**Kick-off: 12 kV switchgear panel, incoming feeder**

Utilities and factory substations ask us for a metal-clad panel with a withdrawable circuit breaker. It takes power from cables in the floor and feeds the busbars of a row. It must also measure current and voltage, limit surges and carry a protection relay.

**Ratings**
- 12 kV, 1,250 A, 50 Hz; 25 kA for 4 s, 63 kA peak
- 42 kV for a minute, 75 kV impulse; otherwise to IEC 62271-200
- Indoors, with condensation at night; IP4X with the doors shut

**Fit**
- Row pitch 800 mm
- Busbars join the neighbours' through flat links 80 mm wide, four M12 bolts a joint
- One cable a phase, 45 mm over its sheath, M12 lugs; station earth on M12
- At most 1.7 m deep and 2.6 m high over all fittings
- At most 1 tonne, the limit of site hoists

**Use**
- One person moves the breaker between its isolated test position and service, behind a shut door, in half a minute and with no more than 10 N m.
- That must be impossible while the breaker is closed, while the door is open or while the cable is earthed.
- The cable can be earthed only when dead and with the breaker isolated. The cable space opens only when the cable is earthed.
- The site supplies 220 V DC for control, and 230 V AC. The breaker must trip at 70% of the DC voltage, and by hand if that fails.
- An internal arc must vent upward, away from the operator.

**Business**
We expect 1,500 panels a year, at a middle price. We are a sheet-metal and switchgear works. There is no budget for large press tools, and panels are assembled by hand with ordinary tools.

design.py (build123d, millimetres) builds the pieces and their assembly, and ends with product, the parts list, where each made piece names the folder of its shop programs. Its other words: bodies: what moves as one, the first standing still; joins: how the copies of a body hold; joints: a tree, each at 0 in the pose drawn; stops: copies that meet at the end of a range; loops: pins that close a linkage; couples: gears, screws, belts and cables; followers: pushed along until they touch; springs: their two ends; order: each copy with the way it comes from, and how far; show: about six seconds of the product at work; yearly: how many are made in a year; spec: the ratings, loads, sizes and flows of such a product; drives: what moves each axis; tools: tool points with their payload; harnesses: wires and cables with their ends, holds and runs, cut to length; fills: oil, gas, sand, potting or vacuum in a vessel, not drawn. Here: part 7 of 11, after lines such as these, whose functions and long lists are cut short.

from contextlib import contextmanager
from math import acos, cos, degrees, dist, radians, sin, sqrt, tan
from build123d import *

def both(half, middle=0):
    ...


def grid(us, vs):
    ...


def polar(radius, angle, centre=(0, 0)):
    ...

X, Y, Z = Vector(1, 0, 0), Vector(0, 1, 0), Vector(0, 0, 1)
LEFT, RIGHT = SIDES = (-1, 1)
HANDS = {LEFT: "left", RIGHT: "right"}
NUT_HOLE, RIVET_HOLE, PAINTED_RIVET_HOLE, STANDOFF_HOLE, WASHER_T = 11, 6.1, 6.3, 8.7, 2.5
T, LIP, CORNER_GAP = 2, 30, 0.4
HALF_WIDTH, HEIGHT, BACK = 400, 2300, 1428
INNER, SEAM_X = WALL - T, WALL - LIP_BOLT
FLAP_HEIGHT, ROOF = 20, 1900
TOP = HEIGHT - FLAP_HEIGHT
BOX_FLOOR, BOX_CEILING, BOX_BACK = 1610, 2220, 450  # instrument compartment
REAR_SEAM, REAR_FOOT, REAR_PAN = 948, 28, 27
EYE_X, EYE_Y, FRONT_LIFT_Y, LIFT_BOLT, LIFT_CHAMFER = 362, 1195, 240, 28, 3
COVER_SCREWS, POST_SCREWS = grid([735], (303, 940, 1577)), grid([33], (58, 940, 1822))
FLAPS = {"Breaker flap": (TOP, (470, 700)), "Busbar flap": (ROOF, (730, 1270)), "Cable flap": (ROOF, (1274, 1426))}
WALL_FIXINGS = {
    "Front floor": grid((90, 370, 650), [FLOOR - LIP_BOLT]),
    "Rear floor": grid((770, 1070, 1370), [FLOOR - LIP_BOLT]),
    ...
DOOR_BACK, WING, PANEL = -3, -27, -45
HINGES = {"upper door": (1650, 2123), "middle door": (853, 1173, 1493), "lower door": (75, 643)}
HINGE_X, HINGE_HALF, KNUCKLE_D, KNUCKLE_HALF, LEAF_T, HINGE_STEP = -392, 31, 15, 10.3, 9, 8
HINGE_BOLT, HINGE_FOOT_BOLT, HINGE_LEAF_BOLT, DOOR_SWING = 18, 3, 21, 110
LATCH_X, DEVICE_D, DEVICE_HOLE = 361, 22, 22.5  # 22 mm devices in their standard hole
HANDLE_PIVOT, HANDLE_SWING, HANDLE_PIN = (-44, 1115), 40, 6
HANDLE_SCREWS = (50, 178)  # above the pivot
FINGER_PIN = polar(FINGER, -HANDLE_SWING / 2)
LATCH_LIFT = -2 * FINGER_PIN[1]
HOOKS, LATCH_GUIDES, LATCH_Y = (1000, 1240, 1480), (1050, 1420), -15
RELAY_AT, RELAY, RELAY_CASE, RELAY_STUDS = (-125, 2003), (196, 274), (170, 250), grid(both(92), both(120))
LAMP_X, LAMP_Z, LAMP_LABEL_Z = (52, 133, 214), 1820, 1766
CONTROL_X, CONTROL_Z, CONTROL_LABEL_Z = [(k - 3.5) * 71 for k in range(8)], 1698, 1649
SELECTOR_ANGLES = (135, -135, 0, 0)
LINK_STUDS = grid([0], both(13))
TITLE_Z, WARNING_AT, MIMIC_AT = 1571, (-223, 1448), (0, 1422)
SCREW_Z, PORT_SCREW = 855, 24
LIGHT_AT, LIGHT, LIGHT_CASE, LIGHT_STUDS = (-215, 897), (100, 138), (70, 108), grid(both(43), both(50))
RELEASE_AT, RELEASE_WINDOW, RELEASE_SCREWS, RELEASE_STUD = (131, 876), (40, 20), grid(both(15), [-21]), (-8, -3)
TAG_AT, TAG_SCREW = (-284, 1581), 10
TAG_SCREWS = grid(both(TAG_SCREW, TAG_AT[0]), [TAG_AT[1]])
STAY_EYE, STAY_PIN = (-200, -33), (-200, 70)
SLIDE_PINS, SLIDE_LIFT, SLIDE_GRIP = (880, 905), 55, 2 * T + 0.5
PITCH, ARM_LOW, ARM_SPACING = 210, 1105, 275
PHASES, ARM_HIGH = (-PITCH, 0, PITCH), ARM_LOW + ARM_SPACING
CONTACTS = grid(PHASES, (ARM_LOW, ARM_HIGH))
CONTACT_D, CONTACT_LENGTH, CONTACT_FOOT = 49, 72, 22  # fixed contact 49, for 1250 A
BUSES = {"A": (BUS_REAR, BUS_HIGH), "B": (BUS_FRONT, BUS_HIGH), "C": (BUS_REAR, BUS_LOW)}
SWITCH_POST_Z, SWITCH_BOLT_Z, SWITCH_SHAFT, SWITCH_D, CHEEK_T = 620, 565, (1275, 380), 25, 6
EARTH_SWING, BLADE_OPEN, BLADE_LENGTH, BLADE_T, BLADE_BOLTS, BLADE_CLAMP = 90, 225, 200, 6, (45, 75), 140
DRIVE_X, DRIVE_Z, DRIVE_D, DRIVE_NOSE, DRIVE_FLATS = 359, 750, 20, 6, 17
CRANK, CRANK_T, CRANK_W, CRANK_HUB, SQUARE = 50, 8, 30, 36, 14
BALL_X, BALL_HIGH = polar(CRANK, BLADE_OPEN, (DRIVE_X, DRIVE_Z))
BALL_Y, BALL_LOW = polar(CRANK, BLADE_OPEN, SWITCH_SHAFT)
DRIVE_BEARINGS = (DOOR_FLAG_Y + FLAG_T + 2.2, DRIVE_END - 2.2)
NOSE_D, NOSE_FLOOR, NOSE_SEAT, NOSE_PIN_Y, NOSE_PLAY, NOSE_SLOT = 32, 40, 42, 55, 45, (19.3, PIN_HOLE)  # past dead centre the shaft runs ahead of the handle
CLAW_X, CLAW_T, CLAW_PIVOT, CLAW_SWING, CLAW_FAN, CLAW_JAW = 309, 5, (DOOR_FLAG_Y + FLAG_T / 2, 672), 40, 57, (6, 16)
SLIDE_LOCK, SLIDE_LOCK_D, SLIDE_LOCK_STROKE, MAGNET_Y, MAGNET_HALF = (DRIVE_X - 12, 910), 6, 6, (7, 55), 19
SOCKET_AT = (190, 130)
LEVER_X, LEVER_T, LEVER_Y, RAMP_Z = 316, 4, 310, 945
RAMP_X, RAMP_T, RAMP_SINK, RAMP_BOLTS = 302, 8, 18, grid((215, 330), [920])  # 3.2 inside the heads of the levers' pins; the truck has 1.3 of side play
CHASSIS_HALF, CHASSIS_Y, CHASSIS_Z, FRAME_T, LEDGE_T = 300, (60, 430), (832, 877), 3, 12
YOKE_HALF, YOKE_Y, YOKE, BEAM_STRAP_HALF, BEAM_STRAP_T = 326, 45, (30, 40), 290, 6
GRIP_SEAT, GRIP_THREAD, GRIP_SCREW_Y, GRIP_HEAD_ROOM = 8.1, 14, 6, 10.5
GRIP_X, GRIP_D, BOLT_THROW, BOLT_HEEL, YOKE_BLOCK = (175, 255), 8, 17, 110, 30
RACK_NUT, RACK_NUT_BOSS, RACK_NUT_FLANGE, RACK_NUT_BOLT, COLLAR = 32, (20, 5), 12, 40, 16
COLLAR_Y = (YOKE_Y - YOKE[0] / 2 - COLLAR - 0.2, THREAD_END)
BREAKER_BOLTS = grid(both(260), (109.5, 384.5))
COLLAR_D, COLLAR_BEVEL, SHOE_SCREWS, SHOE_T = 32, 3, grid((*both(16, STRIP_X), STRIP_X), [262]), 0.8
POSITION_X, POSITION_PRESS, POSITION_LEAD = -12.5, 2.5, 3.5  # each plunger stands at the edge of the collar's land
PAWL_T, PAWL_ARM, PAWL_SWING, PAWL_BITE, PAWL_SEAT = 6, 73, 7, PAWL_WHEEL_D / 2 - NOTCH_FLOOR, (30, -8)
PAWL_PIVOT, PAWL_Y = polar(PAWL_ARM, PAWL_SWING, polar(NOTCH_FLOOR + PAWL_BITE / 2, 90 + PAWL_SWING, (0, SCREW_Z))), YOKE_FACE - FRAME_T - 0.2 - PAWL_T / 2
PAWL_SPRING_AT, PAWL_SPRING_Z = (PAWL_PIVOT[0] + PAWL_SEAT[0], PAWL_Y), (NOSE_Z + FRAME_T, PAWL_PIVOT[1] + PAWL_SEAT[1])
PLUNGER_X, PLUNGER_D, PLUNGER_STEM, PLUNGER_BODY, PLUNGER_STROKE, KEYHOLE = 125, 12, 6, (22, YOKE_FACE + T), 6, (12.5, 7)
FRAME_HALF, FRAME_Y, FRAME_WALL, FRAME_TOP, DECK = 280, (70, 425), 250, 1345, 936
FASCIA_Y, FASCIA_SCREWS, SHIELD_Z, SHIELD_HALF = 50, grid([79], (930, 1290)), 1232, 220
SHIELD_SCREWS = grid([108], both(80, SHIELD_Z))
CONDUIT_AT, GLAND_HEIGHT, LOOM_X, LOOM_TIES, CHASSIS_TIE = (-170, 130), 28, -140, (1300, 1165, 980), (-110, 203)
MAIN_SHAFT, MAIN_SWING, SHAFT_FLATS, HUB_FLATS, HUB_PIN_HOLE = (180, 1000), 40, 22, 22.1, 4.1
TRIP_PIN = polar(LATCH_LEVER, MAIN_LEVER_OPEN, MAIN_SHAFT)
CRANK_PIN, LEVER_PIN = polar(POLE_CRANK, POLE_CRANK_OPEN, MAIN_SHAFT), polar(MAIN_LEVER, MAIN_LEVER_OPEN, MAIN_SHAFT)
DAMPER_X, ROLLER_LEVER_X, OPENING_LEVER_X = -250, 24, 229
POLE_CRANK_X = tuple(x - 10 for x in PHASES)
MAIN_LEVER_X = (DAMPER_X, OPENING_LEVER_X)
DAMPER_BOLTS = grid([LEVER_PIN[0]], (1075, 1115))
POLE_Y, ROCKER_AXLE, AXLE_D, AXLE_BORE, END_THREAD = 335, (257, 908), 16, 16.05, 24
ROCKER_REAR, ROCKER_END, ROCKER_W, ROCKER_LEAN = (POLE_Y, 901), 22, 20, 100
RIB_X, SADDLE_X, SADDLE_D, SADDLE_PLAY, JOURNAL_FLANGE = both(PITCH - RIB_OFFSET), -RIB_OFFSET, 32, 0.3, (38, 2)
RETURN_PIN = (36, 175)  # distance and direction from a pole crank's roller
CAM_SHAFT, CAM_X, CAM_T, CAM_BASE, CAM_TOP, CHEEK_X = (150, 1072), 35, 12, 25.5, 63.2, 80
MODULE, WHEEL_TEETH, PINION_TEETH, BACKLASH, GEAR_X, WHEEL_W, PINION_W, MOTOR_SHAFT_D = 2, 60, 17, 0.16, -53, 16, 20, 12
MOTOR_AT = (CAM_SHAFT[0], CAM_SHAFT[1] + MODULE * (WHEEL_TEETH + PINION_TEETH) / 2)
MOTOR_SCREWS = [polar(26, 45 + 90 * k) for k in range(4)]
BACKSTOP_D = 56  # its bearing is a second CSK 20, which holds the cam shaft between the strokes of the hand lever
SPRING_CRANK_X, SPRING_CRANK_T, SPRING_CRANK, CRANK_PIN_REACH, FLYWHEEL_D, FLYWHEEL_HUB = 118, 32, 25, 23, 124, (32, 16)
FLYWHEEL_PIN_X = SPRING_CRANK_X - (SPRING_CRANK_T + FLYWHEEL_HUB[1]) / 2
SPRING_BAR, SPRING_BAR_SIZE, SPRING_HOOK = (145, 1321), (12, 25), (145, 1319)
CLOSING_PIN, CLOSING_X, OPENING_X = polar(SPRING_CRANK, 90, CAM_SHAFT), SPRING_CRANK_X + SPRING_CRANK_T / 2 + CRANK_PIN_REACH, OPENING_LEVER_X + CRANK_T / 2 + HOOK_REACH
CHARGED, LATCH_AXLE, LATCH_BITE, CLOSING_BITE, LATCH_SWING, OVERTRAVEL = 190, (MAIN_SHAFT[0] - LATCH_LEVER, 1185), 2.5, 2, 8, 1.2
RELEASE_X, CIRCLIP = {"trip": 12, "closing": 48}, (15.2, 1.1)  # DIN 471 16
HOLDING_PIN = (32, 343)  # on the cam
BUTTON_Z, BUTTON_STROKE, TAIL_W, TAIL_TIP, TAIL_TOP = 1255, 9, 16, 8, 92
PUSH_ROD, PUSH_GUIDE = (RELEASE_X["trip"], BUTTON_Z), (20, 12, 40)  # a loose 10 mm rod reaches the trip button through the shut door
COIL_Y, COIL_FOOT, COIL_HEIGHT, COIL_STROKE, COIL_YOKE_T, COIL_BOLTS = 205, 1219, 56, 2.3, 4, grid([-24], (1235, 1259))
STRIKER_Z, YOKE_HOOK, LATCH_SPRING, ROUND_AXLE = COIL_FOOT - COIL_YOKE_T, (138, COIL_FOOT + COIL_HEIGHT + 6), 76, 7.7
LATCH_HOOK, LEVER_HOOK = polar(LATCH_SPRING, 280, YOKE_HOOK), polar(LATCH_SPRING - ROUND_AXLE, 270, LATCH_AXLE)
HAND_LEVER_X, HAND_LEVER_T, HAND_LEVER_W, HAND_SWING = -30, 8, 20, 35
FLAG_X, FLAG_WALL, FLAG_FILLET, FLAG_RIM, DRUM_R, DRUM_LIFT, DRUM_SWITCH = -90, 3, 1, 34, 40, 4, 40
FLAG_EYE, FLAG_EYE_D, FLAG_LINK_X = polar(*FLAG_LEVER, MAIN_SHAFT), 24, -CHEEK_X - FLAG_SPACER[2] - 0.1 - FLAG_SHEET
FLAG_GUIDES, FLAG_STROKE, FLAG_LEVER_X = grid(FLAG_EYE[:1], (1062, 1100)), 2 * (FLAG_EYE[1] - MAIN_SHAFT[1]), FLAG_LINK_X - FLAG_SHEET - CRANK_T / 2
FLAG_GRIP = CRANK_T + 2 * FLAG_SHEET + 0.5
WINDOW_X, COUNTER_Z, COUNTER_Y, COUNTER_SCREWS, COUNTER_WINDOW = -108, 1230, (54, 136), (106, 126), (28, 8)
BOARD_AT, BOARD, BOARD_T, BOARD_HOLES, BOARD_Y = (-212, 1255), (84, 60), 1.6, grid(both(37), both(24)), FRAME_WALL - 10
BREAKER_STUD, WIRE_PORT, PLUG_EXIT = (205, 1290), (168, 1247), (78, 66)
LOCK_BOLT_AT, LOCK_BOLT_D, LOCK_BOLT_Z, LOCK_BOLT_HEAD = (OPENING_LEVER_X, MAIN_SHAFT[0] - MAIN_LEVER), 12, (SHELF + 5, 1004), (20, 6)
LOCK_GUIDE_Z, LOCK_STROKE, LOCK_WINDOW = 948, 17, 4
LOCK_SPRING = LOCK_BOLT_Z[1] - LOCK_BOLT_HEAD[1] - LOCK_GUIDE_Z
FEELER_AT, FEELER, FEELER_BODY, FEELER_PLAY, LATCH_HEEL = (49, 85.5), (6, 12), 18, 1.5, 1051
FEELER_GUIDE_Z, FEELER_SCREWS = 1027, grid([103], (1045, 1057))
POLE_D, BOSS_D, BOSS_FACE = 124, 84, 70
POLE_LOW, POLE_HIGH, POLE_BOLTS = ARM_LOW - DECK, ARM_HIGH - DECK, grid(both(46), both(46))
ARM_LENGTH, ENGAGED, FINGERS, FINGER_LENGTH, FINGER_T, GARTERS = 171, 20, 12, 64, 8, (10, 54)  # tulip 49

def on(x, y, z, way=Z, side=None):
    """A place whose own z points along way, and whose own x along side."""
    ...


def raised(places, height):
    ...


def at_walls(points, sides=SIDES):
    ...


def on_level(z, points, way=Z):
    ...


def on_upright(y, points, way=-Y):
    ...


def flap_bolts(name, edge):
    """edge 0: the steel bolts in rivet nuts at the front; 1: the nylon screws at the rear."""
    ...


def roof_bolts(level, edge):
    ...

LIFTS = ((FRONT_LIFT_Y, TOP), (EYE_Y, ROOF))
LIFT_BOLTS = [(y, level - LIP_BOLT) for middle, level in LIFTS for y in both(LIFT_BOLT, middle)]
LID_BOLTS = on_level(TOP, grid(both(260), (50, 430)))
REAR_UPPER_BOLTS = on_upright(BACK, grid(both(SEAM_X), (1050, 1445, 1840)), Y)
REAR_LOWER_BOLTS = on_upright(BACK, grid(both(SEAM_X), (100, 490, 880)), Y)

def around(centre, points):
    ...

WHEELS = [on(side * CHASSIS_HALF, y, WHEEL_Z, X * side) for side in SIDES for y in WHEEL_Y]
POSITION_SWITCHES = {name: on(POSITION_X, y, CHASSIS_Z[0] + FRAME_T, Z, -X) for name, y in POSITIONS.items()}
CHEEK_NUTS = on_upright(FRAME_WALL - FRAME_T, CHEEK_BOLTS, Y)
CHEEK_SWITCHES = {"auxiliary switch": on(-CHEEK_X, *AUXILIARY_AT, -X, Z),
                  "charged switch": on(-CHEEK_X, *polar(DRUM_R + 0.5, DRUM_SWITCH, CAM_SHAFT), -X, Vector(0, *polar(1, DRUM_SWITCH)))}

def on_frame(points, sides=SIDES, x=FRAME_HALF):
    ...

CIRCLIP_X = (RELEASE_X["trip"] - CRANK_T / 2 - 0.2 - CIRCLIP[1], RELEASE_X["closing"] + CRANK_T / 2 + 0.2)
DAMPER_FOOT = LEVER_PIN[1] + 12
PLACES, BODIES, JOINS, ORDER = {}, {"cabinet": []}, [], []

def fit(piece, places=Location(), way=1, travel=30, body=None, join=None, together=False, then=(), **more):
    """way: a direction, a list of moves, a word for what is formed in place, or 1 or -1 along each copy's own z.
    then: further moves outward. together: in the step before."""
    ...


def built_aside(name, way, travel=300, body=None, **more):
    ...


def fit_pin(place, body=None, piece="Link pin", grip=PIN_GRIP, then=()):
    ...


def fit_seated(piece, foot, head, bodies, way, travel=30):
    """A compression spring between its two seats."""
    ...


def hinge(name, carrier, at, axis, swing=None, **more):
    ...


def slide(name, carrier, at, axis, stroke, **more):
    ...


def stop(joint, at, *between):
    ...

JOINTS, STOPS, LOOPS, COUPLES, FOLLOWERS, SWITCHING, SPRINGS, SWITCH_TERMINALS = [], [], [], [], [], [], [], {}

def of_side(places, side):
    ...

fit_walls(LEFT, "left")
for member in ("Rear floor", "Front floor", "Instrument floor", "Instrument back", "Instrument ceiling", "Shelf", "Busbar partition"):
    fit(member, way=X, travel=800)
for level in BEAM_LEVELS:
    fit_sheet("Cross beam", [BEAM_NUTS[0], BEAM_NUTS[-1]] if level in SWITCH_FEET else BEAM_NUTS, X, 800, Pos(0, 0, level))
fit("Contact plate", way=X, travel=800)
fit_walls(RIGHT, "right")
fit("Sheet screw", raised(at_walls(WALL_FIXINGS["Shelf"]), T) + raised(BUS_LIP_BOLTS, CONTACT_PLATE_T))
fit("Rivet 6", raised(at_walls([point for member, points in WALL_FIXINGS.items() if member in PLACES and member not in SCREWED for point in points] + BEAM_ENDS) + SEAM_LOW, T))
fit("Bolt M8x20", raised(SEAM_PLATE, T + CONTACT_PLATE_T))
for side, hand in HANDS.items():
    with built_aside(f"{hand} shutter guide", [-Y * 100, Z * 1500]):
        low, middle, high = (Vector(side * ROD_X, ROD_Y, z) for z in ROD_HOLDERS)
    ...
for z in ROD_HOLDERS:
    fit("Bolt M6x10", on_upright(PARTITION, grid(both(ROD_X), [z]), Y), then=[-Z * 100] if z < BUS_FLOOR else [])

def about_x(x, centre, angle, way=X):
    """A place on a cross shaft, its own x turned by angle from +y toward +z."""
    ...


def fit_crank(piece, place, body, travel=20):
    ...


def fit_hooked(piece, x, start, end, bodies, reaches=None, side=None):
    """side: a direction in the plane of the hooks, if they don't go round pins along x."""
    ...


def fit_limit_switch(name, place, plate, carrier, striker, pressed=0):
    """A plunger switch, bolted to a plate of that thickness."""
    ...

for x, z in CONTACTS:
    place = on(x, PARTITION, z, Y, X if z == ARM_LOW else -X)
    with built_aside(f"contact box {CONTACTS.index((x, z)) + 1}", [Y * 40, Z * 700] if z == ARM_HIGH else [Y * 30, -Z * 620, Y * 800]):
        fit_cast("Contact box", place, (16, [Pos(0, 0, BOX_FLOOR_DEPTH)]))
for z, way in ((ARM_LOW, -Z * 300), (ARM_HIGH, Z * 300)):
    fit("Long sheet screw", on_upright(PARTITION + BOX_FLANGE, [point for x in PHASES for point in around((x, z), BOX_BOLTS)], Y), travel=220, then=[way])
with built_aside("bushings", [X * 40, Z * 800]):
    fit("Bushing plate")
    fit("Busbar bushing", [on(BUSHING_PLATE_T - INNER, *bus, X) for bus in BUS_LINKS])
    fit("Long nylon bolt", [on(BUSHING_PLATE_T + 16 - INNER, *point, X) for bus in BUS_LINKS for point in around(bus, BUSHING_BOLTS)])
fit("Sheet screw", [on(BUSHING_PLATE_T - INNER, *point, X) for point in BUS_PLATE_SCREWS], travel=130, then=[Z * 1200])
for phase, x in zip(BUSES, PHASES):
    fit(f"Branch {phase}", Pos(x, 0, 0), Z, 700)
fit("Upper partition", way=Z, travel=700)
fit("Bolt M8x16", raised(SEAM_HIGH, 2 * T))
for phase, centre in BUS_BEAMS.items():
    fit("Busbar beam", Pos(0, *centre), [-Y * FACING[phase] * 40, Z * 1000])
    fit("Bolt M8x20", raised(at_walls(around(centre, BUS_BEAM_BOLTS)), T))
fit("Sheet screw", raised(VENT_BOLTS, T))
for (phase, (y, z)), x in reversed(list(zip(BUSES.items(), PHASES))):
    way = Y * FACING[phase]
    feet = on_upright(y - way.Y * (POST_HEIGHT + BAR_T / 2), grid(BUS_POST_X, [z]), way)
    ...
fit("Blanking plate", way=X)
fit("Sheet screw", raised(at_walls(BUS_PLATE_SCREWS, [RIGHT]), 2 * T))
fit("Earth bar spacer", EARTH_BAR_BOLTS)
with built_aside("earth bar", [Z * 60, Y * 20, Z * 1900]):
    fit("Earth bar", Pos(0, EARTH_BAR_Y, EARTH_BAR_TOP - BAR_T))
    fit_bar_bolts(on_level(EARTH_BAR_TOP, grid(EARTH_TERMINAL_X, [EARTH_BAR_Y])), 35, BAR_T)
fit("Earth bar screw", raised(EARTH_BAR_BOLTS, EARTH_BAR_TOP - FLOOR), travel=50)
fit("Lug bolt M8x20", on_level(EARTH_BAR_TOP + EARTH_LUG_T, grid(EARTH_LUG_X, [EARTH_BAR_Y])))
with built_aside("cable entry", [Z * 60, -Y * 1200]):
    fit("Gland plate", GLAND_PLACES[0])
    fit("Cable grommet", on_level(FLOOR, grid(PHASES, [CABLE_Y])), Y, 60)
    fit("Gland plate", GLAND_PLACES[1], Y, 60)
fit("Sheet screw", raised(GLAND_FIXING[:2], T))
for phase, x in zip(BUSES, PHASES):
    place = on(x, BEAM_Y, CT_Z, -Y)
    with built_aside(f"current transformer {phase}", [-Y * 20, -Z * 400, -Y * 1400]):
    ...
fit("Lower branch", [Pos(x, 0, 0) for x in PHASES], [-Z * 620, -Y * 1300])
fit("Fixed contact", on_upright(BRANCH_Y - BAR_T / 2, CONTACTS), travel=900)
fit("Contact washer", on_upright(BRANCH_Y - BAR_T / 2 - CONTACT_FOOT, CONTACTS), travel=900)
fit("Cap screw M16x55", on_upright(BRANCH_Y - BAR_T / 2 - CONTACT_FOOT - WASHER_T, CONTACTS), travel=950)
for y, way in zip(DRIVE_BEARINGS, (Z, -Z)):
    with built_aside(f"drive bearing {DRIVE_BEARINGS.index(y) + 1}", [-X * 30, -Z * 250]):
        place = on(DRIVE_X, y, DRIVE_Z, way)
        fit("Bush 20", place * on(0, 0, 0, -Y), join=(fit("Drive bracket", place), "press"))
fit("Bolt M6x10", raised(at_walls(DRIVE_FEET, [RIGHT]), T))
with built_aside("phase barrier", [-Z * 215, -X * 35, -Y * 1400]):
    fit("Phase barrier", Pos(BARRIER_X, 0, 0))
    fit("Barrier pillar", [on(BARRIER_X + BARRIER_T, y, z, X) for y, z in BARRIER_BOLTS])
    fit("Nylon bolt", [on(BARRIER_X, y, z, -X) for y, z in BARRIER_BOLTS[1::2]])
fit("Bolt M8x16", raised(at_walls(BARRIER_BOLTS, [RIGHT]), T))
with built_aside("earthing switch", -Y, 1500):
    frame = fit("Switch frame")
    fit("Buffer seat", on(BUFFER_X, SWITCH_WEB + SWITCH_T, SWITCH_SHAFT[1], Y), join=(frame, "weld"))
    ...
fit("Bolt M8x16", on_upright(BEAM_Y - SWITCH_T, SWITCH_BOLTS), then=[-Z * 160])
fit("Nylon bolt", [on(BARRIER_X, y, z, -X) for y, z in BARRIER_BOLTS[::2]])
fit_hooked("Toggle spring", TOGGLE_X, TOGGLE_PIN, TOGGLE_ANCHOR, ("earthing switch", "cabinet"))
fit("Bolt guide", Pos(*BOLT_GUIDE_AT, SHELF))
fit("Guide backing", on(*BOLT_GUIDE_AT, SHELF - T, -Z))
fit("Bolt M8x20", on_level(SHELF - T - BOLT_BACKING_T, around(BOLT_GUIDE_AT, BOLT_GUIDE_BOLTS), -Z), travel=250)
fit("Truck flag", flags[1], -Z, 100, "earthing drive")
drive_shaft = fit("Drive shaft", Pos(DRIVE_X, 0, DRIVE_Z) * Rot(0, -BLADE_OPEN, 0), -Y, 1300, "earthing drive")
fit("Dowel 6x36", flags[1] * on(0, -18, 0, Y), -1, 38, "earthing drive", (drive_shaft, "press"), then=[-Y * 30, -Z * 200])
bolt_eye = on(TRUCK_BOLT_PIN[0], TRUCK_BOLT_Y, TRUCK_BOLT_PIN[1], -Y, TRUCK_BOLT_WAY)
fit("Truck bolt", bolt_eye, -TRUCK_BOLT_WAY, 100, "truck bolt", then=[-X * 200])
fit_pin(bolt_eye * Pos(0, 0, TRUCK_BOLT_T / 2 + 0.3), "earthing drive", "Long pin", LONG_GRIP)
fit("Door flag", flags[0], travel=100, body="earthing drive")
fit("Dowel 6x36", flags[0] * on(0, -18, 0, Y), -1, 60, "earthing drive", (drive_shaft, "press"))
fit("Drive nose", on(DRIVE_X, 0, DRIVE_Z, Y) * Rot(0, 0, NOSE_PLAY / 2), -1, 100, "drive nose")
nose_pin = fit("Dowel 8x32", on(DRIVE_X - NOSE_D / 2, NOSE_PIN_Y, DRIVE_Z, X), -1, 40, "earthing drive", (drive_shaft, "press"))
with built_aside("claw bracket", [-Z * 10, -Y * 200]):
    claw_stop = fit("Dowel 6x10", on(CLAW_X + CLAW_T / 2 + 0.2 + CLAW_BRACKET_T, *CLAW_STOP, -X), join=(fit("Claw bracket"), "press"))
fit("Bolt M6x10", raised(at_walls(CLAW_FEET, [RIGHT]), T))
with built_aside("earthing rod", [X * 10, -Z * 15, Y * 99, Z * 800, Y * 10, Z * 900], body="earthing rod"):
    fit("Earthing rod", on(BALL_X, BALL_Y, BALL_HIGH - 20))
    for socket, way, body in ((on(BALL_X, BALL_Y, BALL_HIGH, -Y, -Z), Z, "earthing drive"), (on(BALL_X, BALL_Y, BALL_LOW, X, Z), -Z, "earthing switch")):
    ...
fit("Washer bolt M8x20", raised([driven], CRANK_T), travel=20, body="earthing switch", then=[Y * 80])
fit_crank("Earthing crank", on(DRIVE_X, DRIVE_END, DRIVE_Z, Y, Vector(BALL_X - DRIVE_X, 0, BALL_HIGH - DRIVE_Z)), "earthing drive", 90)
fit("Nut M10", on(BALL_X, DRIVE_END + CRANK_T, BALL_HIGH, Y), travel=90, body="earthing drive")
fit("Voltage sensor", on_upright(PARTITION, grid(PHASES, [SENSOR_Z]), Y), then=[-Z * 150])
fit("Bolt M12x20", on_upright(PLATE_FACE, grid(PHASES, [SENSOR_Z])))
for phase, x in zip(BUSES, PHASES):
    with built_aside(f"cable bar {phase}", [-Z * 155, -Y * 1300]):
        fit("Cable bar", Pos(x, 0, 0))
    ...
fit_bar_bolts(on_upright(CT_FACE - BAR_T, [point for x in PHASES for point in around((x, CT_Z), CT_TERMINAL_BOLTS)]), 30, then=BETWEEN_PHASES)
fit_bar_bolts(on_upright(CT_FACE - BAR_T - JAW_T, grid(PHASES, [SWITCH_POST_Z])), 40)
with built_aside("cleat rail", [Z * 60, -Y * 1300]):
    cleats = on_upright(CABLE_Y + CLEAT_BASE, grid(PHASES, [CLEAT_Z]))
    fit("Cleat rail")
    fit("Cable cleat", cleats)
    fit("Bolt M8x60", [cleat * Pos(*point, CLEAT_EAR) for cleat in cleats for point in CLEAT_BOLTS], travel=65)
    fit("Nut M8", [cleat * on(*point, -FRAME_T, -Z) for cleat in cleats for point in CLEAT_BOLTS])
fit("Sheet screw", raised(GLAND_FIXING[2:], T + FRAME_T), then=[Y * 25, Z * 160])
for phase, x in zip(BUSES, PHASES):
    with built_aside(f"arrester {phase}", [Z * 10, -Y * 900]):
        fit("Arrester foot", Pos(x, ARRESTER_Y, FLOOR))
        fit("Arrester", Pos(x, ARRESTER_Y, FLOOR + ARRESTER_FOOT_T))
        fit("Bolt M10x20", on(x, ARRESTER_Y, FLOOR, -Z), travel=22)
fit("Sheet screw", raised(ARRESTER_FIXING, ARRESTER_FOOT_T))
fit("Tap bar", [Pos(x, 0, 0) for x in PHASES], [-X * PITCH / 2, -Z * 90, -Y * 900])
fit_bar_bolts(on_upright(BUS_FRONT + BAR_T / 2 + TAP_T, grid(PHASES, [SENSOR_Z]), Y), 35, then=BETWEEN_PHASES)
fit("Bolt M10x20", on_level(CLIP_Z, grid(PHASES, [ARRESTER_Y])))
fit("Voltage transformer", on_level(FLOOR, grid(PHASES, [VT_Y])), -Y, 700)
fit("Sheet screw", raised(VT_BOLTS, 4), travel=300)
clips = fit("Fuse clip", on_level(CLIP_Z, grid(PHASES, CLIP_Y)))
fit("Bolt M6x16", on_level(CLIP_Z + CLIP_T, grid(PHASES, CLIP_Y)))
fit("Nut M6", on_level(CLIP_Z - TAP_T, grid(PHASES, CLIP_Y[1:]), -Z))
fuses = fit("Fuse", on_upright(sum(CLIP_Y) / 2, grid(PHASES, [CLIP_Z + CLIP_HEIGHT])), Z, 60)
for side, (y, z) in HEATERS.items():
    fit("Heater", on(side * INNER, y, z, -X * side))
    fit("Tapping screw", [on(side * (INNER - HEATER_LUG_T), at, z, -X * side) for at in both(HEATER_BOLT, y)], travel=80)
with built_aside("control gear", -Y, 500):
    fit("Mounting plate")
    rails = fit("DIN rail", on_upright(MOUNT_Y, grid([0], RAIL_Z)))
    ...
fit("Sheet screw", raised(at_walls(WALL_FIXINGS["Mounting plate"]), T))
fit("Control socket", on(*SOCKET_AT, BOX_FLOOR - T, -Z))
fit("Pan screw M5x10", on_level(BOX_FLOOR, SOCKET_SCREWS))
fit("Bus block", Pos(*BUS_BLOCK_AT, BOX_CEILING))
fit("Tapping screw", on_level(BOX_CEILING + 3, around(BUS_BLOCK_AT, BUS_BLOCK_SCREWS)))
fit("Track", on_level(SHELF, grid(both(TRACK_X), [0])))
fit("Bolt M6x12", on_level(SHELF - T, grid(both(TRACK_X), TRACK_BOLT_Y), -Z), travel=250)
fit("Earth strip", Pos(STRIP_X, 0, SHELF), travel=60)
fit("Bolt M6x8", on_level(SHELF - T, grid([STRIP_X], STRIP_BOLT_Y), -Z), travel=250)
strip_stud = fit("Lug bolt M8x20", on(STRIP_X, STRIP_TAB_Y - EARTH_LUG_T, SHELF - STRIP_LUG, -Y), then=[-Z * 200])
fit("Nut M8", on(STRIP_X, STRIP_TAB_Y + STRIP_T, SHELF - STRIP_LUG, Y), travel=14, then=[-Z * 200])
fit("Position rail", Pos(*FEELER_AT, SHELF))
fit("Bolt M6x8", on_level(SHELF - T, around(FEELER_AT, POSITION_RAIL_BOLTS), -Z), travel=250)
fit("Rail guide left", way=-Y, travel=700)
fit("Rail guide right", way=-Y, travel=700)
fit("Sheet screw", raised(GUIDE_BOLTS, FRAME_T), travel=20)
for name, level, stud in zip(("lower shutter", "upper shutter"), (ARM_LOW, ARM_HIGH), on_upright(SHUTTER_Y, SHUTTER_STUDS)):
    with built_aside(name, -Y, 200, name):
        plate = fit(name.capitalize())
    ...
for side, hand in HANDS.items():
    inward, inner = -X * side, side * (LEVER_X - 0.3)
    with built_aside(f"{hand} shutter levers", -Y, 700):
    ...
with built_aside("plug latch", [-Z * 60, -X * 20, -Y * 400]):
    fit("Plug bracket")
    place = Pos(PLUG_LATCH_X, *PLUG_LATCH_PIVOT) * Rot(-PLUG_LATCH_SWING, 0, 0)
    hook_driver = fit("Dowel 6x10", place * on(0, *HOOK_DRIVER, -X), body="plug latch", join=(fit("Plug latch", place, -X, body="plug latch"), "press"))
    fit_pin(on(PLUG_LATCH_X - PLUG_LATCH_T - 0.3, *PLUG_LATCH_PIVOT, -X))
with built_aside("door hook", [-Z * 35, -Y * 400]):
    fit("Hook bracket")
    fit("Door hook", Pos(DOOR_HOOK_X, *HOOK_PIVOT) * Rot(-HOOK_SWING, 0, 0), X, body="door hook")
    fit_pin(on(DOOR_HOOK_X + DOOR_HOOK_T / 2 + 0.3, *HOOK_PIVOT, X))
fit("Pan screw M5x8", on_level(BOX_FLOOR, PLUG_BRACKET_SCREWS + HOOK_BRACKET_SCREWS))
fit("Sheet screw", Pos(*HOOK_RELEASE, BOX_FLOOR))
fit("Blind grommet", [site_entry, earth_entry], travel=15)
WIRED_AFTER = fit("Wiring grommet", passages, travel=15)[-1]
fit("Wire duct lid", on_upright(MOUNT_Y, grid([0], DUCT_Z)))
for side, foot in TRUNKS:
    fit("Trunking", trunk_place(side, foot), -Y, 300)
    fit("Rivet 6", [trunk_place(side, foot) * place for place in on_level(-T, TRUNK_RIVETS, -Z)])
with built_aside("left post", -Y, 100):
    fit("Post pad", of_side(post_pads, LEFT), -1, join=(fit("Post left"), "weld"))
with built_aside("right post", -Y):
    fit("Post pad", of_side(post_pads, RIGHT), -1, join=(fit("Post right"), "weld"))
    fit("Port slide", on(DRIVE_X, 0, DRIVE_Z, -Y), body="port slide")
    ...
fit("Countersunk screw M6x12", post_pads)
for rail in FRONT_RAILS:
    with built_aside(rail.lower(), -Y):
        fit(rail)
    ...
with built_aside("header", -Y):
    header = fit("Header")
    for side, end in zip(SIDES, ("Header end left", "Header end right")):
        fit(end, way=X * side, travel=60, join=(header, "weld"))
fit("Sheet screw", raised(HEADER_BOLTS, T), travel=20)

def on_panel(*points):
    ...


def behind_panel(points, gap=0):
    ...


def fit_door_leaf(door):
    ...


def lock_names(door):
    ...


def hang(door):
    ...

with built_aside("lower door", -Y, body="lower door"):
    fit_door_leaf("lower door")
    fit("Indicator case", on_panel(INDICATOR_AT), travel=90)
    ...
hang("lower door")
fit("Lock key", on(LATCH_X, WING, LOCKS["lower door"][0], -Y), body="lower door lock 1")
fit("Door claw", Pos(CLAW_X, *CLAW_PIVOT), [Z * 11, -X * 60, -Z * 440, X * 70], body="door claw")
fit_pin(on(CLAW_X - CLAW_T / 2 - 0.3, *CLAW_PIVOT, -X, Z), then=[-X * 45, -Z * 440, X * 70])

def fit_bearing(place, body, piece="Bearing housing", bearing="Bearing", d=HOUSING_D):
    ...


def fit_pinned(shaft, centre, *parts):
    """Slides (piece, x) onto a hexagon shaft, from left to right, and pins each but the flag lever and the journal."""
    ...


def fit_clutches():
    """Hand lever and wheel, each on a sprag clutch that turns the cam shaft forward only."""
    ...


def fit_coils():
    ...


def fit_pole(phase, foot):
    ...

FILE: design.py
# Breaker truck
with built_aside("breaker truck", -Y, 700, "truck"):
    fit("Chassis ledge", [on(side * BREAKER_BOLTS[-1][0], (BREAKER_BOLTS[0][1] + BREAKER_BOLTS[1][1]) / 2, CHASSIS_Z[1], Z, X * side) for side in SIDES], join=(fit("Chassis"), "weld"))
    for k, place in enumerate(WHEELS, 1):
        fit("Wheel", place, body=f"wheel {k}")
    fit("Wheel axle", WHEELS, travel=45)
    fit("Nut M10", [place * on(0, 0, -FRAME_T, -Z) for place in WHEELS], travel=70)
    fit("Earth shoe", way=-Z)
    fit("Pan screw M4x6", on_level(CHASSIS_Z[0] - SHOE_T, SHOE_SCREWS, -Z))
    for name, place in POSITION_SWITCHES.items():
        fit_limit_switch(f"{name} switch", place, FRAME_T, "truck", "Screw collar-1", POSITION_PRESS * (name == "test"))
    fit("Racking nut", on(0, CHASSIS_Y[0] + FRAME_T, SCREW_Z, Y), Z, 50)
    fit("Bolt M6x16", on_upright(CHASSIS_Y[0], grid(both(RACK_NUT_BOLT), [SCREW_Z])))
    with built_aside("front beam", -Y, 450, "cabinet"):
        middle = Pos(0, YOKE_Y, SCREW_Z)
        front_beam = fit("Front beam", middle)
        fit("Beam nose", way=-Y, join=(front_beam, "weld"))
        fit("Beam strap", way=-Z, join=(front_beam, "weld"))
        beam_block = fit("Beam block", middle, X, 360)
        fit("Screw bush", middle * on(0, -YOKE[0] / 2, 0, Y), join=(beam_block, "press"))
        for side, hand in HANDS.items():
            fit_seated("Plunger spring", *(Vector(side * PLUNGER_X, y, SCREW_Z) for y in (FRAME_T, PLUNGER_BODY[0])), ("cabinet", f"{hand} plunger"), Z)
            fit("Beam plunger", on(side * PLUNGER_X, 0, SCREW_Z, Y), travel=70, body=f"{hand} plunger")
            fit_seated("Beam spring", *(Vector(side * x, YOKE_Y, SCREW_Z) for x in (YOKE_BLOCK, BOLT_HEEL)), ("cabinet", f"{hand} beam bolt"), 1, 300)
            place = middle * on(0, 0, 0, Z * side, X * side)
            fit("Beam bolt", place, X * side, 180, f"{hand} beam bolt")
            fit("Beam grip", place, -Y, body=f"{hand} beam bolt")
            fit("Pan screw M5x16", [place * spot for spot in on_upright(GRIP_SCREW_Y, grid(GRIP_X, [0]), Y)], body=f"{hand} beam bolt")
        fit("Pawl wheel", on(0, COLLAR_Y[0] + COLLAR, SCREW_Z, -Y), Z, 50, "racking screw")
        lead_screw = fit("Lead screw", Pos(0, 0, SCREW_Z), Y, 80, "racking screw")
        fit("Dowel 5x36", on(-18, COLLAR_Y[0] + COLLAR / 2, SCREW_Z, X), travel=43, body="racking screw", join=(lead_screw, "press"))
        fit("Pan screw M4x6", Pos(*PAWL_SPRING_AT, PAWL_SPRING_Z[0]))  # its head keeps the spring
        fit_seated("Pawl spring", *(Vector(*PAWL_SPRING_AT, z) for z in PAWL_SPRING_Z), ("cabinet", "racking pawl"), Z)
        pivot = on(PAWL_PIVOT[0], PAWL_Y, PAWL_PIVOT[1], -Y)
        fit("Racking pawl", pivot, Z, body="racking pawl")
        fit_pin(pivot * Pos(0, 0, PAWL_T / 2 + 0.3))
    fit("Screw collar", on(0, COLLAR_Y[1], SCREW_Z, Y), Y, 30, "racking screw")
    fit("Dowel 5x32", on(-16, COLLAR_Y[1] + COLLAR / 2, SCREW_Z, X), travel=34, body="racking screw", join=(lead_screw, "press"))

    fit("Feeler", Pos(*FEELER_AT), body="feeler")
    fit_seated("Lock spring", *(Vector(*FEELER_AT, FEELER_GUIDE_Z - z) for z in (LOCK_SPRING, 0)), ("feeler", "truck"), Z, 80)
    with built_aside("breaker", Z):
        deck = fit("Breaker deck")
        fit("Deck rib", [Pos(x, 0, 0) for x in RIB_X], -Z, 100, join=(deck, "weld"))
        fit("Saddle rib", Pos(SADDLE_X, 0, 0), -Z, 100, join=(deck, "weld"))
        for side, hand in HANDS.items():
            plate = fit(f"Breaker side {hand}", way=X * side, travel=50, join=(deck, "weld"))
            fit("Ramp boss", on_frame(RAMP_BOLTS, [side]), join=(plate, "weld"))
        fit("Lock guide", Pos(*LOCK_BOLT_AT, LOCK_GUIDE_Z), -X, join=(plate, "weld"))
        fit("Standoff M3x10", on_upright(FRAME_WALL, around(BOARD_AT, BOARD_HOLES)), -1, 15, join=(deck, "press"))
        fit("Control board", on_upright(BOARD_Y, [BOARD_AT]))
        fit("Pan screw M3x6", on_upright(BOARD_Y - BOARD_T, around(BOARD_AT, BOARD_HOLES)))
        with built_aside("coils", -Y):
            fit_coils()
        fit("Bolt M6x8", on_upright(FRAME_WALL - FRAME_T - COIL_YOKE_T, COIL_BOLTS))
        fit("Bush 30", on_level(DECK, grid(PHASES, [POLE_Y])), join=(deck, "press"))
        for phase, x in zip(BUSES, PHASES):
            with built_aside(f"pole {phase}", Z):
                fit_pole(phase, Pos(x, POLE_Y, DECK))
        fit("Bolt M8x12", on_level(DECK - FRAME_T, [point for x in PHASES for point in around((x, POLE_Y), POLE_BOLTS)], -Z))
        fit("Long spacer", [on(side * (CRANK_T / 2 + 0.2), *ROCKER_AXLE, X * side) for side in SIDES], travel=320)
        for phase, x in zip(BUSES, PHASES):
            fit("Rocker", Pos(x, *ROCKER_AXLE), -Y, 300, f"rocker {phase}")
        fit("Short spacer", [on(side * (PITCH + CRANK_T / 2 + 0.2), *ROCKER_AXLE, X * side) for side in SIDES], travel=100)
        fit("Rocker axle", Pos(0, *ROCKER_AXLE), X, 600)
        fit("Washer bolt M8x20", on_frame([ROCKER_AXLE]))
        for k, (phase, x, side) in enumerate(zip(BUSES, PHASES, (LEFT, RIGHT, RIGHT)), 1):
            fit("Dowel 8x28", on(x - side * 14, *ROCKER_REAR, X * side), body=f"drive eye {phase}", join=([f"Drive eye-{k}"], "press"))
        fit("Lock spring", Pos(*LOCK_BOLT_AT, LOCK_GUIDE_Z), -Y, body="lock bolt")
        lock_bolt = fit("Lock bolt", Pos(*LOCK_BOLT_AT), travel=190, body="lock bolt")
        lock_pin = fit("Dowel 5x32", on(LOCK_BOLT_AT[0], LOCK_BOLT_AT[1] + 16, LOCK_GUIDE_Z - FRAME_T - 2.5, -Y), body="lock bolt", join=(lock_bolt, "press"))
        with built_aside("main shaft", [Z * 80, -Y * 300], body="main shaft"):
            fit_pinned(fit("Main shaft", Pos(0, *MAIN_SHAFT)), MAIN_SHAFT, *grid(["Pole crank"], POLE_CRANK_X), *grid(["Main lever"], MAIN_LEVER_X),
                       ("Roller lever", ROLLER_LEVER_X), ("Shaft journal", SADDLE_X), ("Flag lever", FLAG_LEVER_X))
            trip_roller = fit("Cam roller", on(ROLLER_LEVER_X - CRANK_T / 2, *TRIP_PIN, -X), travel=9)
            fit("Crank roller", [on(x + CRANK_T / 2, *CRANK_PIN, X) for x in POLE_CRANK_X], travel=9)
            fit("Spring post", on(OPENING_LEVER_X + CRANK_T / 2, *LEVER_PIN, X))
        for side in SIDES:
            fit_bearing(on(side * FRAME_HALF, *MAIN_SHAFT, X * side, Y * side), "main shaft")
        fit("Dowel 10x20", [on(x - CRANK_T / 2, *polar(*RETURN_PIN, CRANK_PIN), X) for x in POLE_CRANK_X], -1, 21, "main shaft", ([f"Pole crank-{k}" for k in (1, 2, 3)], "press"))
        fit("Oil damper", Pos(DAMPER_X, LEVER_PIN[0], DAMPER_FOOT), -Y, 100)
        fit("Bolt M6x12", on_frame(DAMPER_BOLTS, [LEFT]))
        with built_aside("charging unit", -Y, aside={"Flag lever-1": -X * 45}):
            fit("Long rivet nut", of_side(CHEEK_NUTS, RIGHT), -1, 15, join=(fit("Mechanism cheek right"), "crimp"))
            fit("Feeler guide", way=-X)
            fit("Pan screw M5x8", on_frame(FEELER_SCREWS, [RIGHT], CHEEK_X))
            with built_aside("cam shaft", -X, body="cam shaft"):
                fit_pinned(fit("Cam shaft", Pos(0, *CAM_SHAFT)), CAM_SHAFT, ("Closing cam", CAM_X))
                holding_roller = fit("Crank roller", on(CAM_X + CAM_T / 2, *polar(*HOLDING_PIN, CAM_SHAFT), X))
                fit_clutches()
            with built_aside("latches", -Y):
                fit("Latch axle", Pos(0, *LATCH_AXLE))
                for side, (name, x), clip in zip(SIDES, RELEASE_X.items(), CIRCLIP_X):
                    fit(f"{name.capitalize()} latch", on(x, *LATCH_AXLE, X), X * side, 100, f"{name} latch")
                    fit("Circlip 16", on(clip, *LATCH_AXLE, X), X * side, 100)
            with built_aside("motor", -X):
                cheek = fit("Mechanism cheek left")
                fit("Long rivet nut", of_side(CHEEK_NUTS, LEFT), -1, 15, join=(cheek, "crimp"))
                fit("Flush stud", on(FRAME_T - CHEEK_X, *BREAKER_STUD, -X), -1, join=(cheek, "press"))
                fit("Nut M5", on(-CHEEK_X, *BREAKER_STUD, -X))
                for (name, place), striker in zip(CHEEK_SWITCHES.items(), ("Flag lever-1", "Charge flag-1")):
                    fit_limit_switch(name, place, FRAME_T, "truck", striker)
                fit("Counter", Pos(-CHEEK_X, 0, COUNTER_Z), -X)
                fit("Pan screw M5x10", [on(FRAME_T - CHEEK_X, y, COUNTER_Z, X) for y in COUNTER_SCREWS])
                fit("Motor case", on(-CHEEK_X, *MOTOR_AT, X), -1, 60)
                fit("Motor shaft", on(-CHEEK_X, *MOTOR_AT, X), body="motor", together=True)
                fit("Pan screw M5x10", [on(FRAME_T - CHEEK_X, y, z, X) for y, z in around(MOTOR_AT, MOTOR_SCREWS)])
                fit("Charging pinion", on(GEAR_X, *MOTOR_AT, X), body="motor")
                fit("Circlip 12", on(GEAR_X + PINION_W / 2, *MOTOR_AT, X), body="motor")
            fit_bearing(on(-CHEEK_X, *CAM_SHAFT, -X, -Y), "cam shaft")
            fit_bearing(on(CHEEK_X, *CAM_SHAFT, X), "cam shaft", "Backstop housing", "Clutch", BACKSTOP_D)
            crank = about_x(SPRING_CRANK_X, CAM_SHAFT, 90)
            fit("Crank pin", crank * Pos(SPRING_CRANK, 0, SPRING_CRANK_T / 2), body="cam shaft", join=(fit("Spring crank", crank, body="cam shaft"), "press"))
            fit("Dowel 8x32", on(FLYWHEEL_PIN_X, CAM_SHAFT[0] + FLYWHEEL_HUB[0] / 2, CAM_SHAFT[1], -Y), travel=40, body="cam shaft", join=(["Cam shaft-1"], "press"))
            fit("Flag spacer", [on(-CHEEK_X, y, z, -X) for y, z in FLAG_GUIDES], -Y, 60)
            fit("Position flag", way=-Y, travel=60, body="position flag")
            for y, z in FLAG_GUIDES:
                fit_pin(on(FLAG_LINK_X - 0.3, y, z, -X))
            fit_crank("Charge flag", on(FLAG_X, *CAM_SHAFT, -X, -Y), "cam shaft")
            fit("Bolt M8x16", on_frame([LATCH_AXLE], x=CHEEK_X))
        fit("Bolt M8x16", raised(CHEEK_NUTS, FRAME_T))
        fit("Dowel 4x40", Pos(FLAG_LEVER_X, MAIN_SHAFT[0], MAIN_SHAFT[1] - 20), -1, 45, "main shaft", (["Main shaft-1"], "press"))
        fit_pin(on(FLAG_LEVER_X - CRANK_T / 2 - 0.2, *FLAG_EYE, -X), "main shaft", "Flag pin", FLAG_GRIP)
        cam_roller = fit("Cam roller", on(ROLLER_LEVER_X + CRANK_T / 2, *LEVER_PIN, X), travel=9, body="main shaft")
        fit("Spring bar", Pos(0, *SPRING_BAR), -Y, 100)
        fit("Bolt M8x12", on_frame([SPRING_BAR], [RIGHT]) + [on(CHEEK_X - FRAME_T, *SPRING_BAR, -X)])
        fit_hooked("Closing spring", CLOSING_X, CLOSING_PIN, SPRING_HOOK, ("cam shaft", "truck"))
        fit_hooked("Opening spring", OPENING_X, LEVER_PIN, SPRING_HOOK, ("main shaft", "truck"))
        fit_hooked("Latch spring", HAND_LEVER_X, LEVER_HOOK, LATCH_AXLE, ("charging lever", "truck"), (0, ROUND_AXLE))
        for (name, x), spring in zip(RELEASE_X.items(), ("Trip spring", "Latch spring")):
            fit_hooked(spring, x, LATCH_HOOK, YOKE_HOOK, (f"{name} latch", "truck"), side=X)
        for side, hand in HANDS.items():
            fit(f"Shutter ramp {hand}", Pos(side * (RAMP_X + RAMP_T / 2), 0, RAMP_Z), X * side)
        fit("Countersunk screw", on_frame(RAMP_BOLTS, x=RAMP_X + RAMP_T))
        fit("Conduit gland", Pos(*CONDUIT_AT, FRAME_TOP))
        fit("Gland nut", on(*CONDUIT_AT, FRAME_TOP - FRAME_T, -Z))
    for place in on_level(CHASSIS_Z[1] + FRAME_T, BREAKER_BOLTS):
        fit("Bolt M12x16", place, travel=18)

    roots = on_upright(POLE_Y + BOSS_FACE, CONTACTS, Y)
    for k, root in enumerate(roots, 1):
        with built_aside(f"contact arm {k}", Y):
            contact_arm, tulip = fit("Contact arm", root), root * Pos(0, 0, ARM_LENGTH - ENGAGED)
            fit("Tulip cage", raised([root], ARM_LENGTH))
            for place in (tulip * Rot(0, 0, angle) for angle in range(0, 360, 360 // FINGERS)):
                fit("Tulip finger", place, Plane(place).x_dir, 15)
            fit("Garter spring", [tulip * Pos(0, 0, z) for z in GARTERS], "wound")
            fit("Arm sleeve", root, -1, 240, join=(contact_arm, "glue"))
    fit("Contact washer", raised(roots, CONTACT_FOOT), travel=200)
    truck_wired_after = fit("Cap screw M16x45", raised(roots, CONTACT_FOOT + WASHER_T), travel=240)[-1]  # tightened to 60 N m (19 kN), as the threads are copper
    with built_aside("breaker fascia", [-Y * 12, Z * 25, -Y * 300]):
        fit("Breaker fascia")
        for name, x in RELEASE_X.items():
            fit("Button bezel", on(x, FASCIA_Y, BUTTON_Z, -Y), travel=60)
            fit(f"{name.capitalize()} button", on(x, FASCIA_Y, BUTTON_Z, -Y), body=f"{name} button", together=True)
            fit("Panel nut", on(x, FASCIA_Y + T, BUTTON_Z, Y), travel=60)
    fit("Breaker shield", [on(side * FRAME_HALF, 0, SHIELD_Z, Z * side, X * side) for side in SIDES], Z)
    fit("Pan screw M5x8", raised(on_frame(FASCIA_SCREWS + SHIELD_SCREWS), T))
fit("Control plug", on(*SOCKET_AT, BOX_FLOOR - T, -Z), travel=14, then=[-X * 40, -Z * 40])

# Roofs
for member, (lift_y, level) in zip(("Top plate", "Roof"), LIFTS):
    with built_aside(member.lower(), [Z * 40, Y * 800]):
        fit("Rivet nut M8", roof_bolts(level, 0), -1, 15, join=(fit(member), "crimp"))
        fit("Lifting block", [on(side * EYE_X, lift_y, level - T, Z, X * side) for side in SIDES], -Z)
    fit("Rivet 6", raised(at_walls(WALL_FIXINGS[member]), T))
fit("Bolt M8x20", raised(at_walls(LIFT_BOLTS), T))
fit("Eye bolt", on_level(ROOF, grid(both(EYE_X), [EYE_Y])))

# Middle and upper doors
fit("Bonding plate", on_upright(0, [TAG_AT]))
with built_aside("middle door", [Z * 16, -Y * 300], body="middle door"):
    fit_door_leaf("middle door")
    fit("Handle base", Pos(LATCH_X, *HANDLE_PIVOT), -Y)
    fit("Button screw M6x8", on(LATCH_X, WING + T, HANDLE_PIVOT[1] + HANDLE_SCREWS[0], Y))
    fit("Button screw M6x16", on(LATCH_X, WING - 8, HANDLE_PIVOT[1] + HANDLE_SCREWS[1], -Y))
    fit("Nut M6", on(LATCH_X, WING + T, HANDLE_PIVOT[1] + HANDLE_SCREWS[1], Y))
    fit("Handle", Pos(LATCH_X, *HANDLE_PIVOT), -Y, 60, "handle")
    fit("Dowel 6x28", on(LATCH_X - 14, *HANDLE_PIVOT, X), join=(["Handle base-1"], "press"))
    fit("Latch bar", Pos(LATCH_X, 0, 0), Y, 40, "latch bar")
    fit("Dowel 6x10", on(LATCH_X - 7, *around(HANDLE_PIVOT, [FINGER_PIN])[0], X), -1, 12, "handle", (["Handle-1"], "press"))
    latch_pins = [fit_pin(on(LATCH_X - 2.3, LATCH_Y, z, -X, -Y))[0] for z in LATCH_GUIDES]
    fit("Rod plug", on_panel(PUSH_ROD))
    fit("Racking port", on_panel((0, SCREW_Z)))
    fit("Pan screw M4x12", raised(on_panel(*grid(both(PORT_SCREW), [SCREW_Z])), 3.5))
    fit("Release bracket", raised(on_panel(RELEASE_AT), -T), Y)
    fit("Pan screw M5x8", on_panel(*around(RELEASE_AT, RELEASE_SCREWS)))
    fit("Pan screw M4x6", raised(on_panel(*around(RELEASE_AT, [RELEASE_STUD])), -T))
    fit("Light case", on_panel(LIGHT_AT), travel=40)
    fit("Light fascia", on_panel(LIGHT_AT), together=True)
    fit("Light knob", Pos(LIGHT_AT[0], PANEL - 14, LIGHT_AT[1] + LIGHT[1] / 2), together=True)
    fit("Nut M4", behind_panel(around(LIGHT_AT, LIGHT_STUDS)))
    for plate, point in (("Title plate", (0, TITLE_Z)), ("Warning plate", WARNING_AT), ("Mimic plate", MIMIC_AT)):
        fit(plate, on_panel(point), join=(["Middle door-1"], "glue"))
hang("middle door")
fit("Tapping screw", on_upright(-T, TAG_SCREWS), travel=60)

with built_aside("upper door", -Y, body="upper door"):
    fit_door_leaf("upper door")
    fit("Relay case", on_panel(RELAY_AT), travel=150)
    fit("Relay fascia", on_panel(RELAY_AT), together=True)
    fit("Relay screen", on_panel(RELAY_AT), together=True)
    fit("Nut M4", behind_panel(around(RELAY_AT, RELAY_STUDS)))
    for colour, x in zip(("green", "white", "red"), LAMP_X):
        fit(f"Lamp {colour}", on_panel((x, LAMP_Z)), travel=60)
    selectors = grid(CONTROL_X[4:], [CONTROL_Z])
    for k, (place, angle) in enumerate(zip(on_panel(*selectors), SELECTOR_ANGLES), 1):
        fit("Selector frame", place)
        fit("Selector dial", place, together=True)
        fit("Selector knob white" if k == 4 else "Selector knob", place * Rot(0, 0, angle), body=f"selector {k}", together=True)
    fit("Panel nut", behind_panel(grid(LAMP_X, [LAMP_Z]) + selectors), travel=60)
    fit("Selector cells", on_panel(*selectors), Y)
    fit("Trip link", on_panel(*grid(CONTROL_X[:4], [CONTROL_Z])))
    fit("Link nut", behind_panel([point for x in CONTROL_X[:4] for point in around((x, CONTROL_Z), LINK_STUDS)]))
    labels = on_panel(*grid(LAMP_X, [LAMP_LABEL_Z]), *grid(CONTROL_X, [CONTROL_LABEL_Z]))
    fit("Label holder", labels, join=(["Upper door-1"], "glue"))
    fit("Label card", labels, together=True)
    fit("Door stay", Pos(*STAY_EYE, BOX_FLOOR + 0.1), Y, body="door stay")
    fit_pin(on(*STAY_EYE, BOX_FLOOR + T + 0.3, Z, -Y))
hang("upper door")
stay_pin = fit("Slide pin", Pos(*STAY_PIN, BOX_FLOOR + T + 0.3), then=[Y * 190, Z * 560, -X * 100, Y * 130])
fit("E-clip 6", Pos(*STAY_PIN, BOX_FLOOR + T + 0.3 - SLIDE_GRIP - 0.72), -X, 12, then=[-Z * 60, Y * 500])

# Pressure relief flaps and covers
for flap in FLAPS:
    fit(flap)
    fit("Washer bolt M8x20", raised(flap_bolts(flap, 0), T))
    fit("Nylon screw", raised(flap_bolts(flap, 1), T))
fit("Duct lid")
fit("Sheet screw", raised(LID_BOLTS, T))
fit("Bolt M16x25", on_level(TOP + T, grid(both(EYE_X), [FRONT_LIFT_Y])))  # they blank the front lifting points
for side, cover in zip(SIDES, ("End cover left", "End cover right")):
    fit(cover, way=X * side)
fit("Button screw M6x12", raised(at_walls(COVER_SCREWS), HALF_WIDTH - INNER))
fit("Rear upper cover", way=Y)
fit("Bolt M8x16", raised(REAR_UPPER_BOLTS, T))
with built_aside("rear lower cover", Y):
    fit("Cover sleeve", REAR_LOWER_BOLTS, -Y, join=(fit("Rear lower cover"), "weld"))
fit("Bolt M8x40", raised(REAR_LOWER_BOLTS, REAR_PAN), travel=50)

# Doors, locks and hand controls
RELEASED = {"upper door": {}, "middle door": {"handle": HANDLE_SWING}, "lower door": {"earthing drive": EARTH_SWING}}

for door, first_hinge in (("lower door", 1), ("middle door", 3), ("upper door", 6)):
    JOINTS.append(hinge(door, "cabinet", [HINGE_X, WING, HINGES[door][0]], -Z, [0, DOOR_SWING], after={**RELEASED[door], **{name: 90 for name, _ in lock_names(door)}}))
    STOPS.append(stop(door, DOOR_SWING, f"Hinge leaf-{first_hinge}", f"Hinge foot-{first_hinge}"))
    for name, z in lock_names(door):
        spindle = BODIES[name][0]
        JOINTS.append(hinge(name, door, [LATCH_X, WING, z], -Y, [0, 90], holds_by=[spindle, spindle.replace("spindle", "body")]))
for k, (x, swing) in enumerate(zip(CONTROL_X[4:], ([0, 90], [-90, 0], [-45, 45], [-45, 45])), 1):
    JOINTS.append(hinge(f"selector {k}", "upper door", [x, PANEL, CONTROL_Z], -Y, swing, holds_by=[BODIES[f"selector {k}"][0], f"Selector frame-{k}"]))
JOINTS += [hinge("handle", "middle door", [LATCH_X, *HANDLE_PIVOT], X, [0, HANDLE_SWING], holds_by="hand"),
           hinge("door stay", "upper door", [*STAY_EYE, BOX_FLOOR], Z),
           slide("latch bar", "middle door", [LATCH_X, LATCH_Y, LATCH_GUIDES[0]], Z, [0, LATCH_LIFT]),
           slide("port slide", "cabinet", [DRIVE_X, 0, SLIDE_PINS[0]], Z, [0, SLIDE_LIFT], holds_by="hand", after={"slide lock": SLIDE_LOCK_STROKE}),
           slide("slide lock", "cabinet", [SLIDE_LOCK[0], MAGNET_Y[0], SLIDE_LOCK[1]], Y, [0, SLIDE_LOCK_STROKE])]
LOOPS.append({"type": "slot", "between": ["latch bar", "handle"], "at": [LATCH_X, *around(HANDLE_PIVOT, [FINGER_PIN])[0]], "axis": X, "along": Y})
LOOPS.append({"type": "slot", "between": ["door stay", "cabinet"], "at": [*STAY_PIN, BOX_FLOOR + T / 2], "axis": Z, "along": Y})
STOPS.append(stop("upper door", DOOR_SWING, "Door stay-1", *stay_pin))
STOPS += [stop("handle", 0, "Handle-1", "Handle base-1"), *(stop("latch bar", end, "Latch bar-1", latch_pins[0]) for end in (0, LATCH_LIFT)),
          stop("port slide", 0, "Port slide-1", slide_pins[1]), stop("port slide", SLIDE_LIFT, "Port slide-1", slide_pins[0])]

HINGE_UNIT, LOCK_UNIT, SELECTOR_UNIT = "cabinet corner hinge 62 with 110 degree stop", "quarter-turn cam lock 22, double bit", "rotary cam switch 20 A, 22 mm mounting"
RELAY_UNIT, LIGHT_UNIT = "protection relay with touch display 220 V DC 15 W", "door-mounted compartment lamp 230 V 5 W"
INDICATOR_UNIT, LABEL_UNIT = "three-phase live-line indicator with interlock contact 220 V 2 W", "self-adhesive label holder 56 x 22"

# Earthing switch
JOINTS += [hinge("earthing drive", "cabinet", [DRIVE_X, DRIVE_BEARINGS[0], DRIVE_Z], Y, [0, EARTH_SWING], after={"slide lock": SLIDE_LOCK_STROKE, "port slide": SLIDE_LIFT}),
           hinge("earthing switch", "cabinet", [0, *SWITCH_SHAFT], -X, [0, EARTH_SWING]),
           {**hinge("earthing rod", "earthing drive", [BALL_X, BALL_Y, BALL_HIGH], Y), "type": "ball", "range": {"tilt": [-6, 6], "lean": [-6, 6], "turn": [-95, 5]}}]
LOOPS.append({"type": "ball", "between": ["earthing rod", "earthing switch"], "at": [BALL_X, BALL_Y, BALL_LOW], "axis": X})
STOPS += [stop("earthing switch", end, "Stop lever-1", buffer) for end, buffer in zip((0, EARTH_SWING), buffers)]
JOINTS += [hinge("drive nose", "earthing drive", [DRIVE_X, NOSE_PIN_Y, DRIVE_Z], Y, [-NOSE_PLAY, 0], holds_by="hand"), hinge("truck bolt", "earthing drive", bolt_eye.position, Y),
           hinge("door claw", "cabinet", [CLAW_X, *CLAW_PIVOT], X, [-CLAW_SWING, 0])]
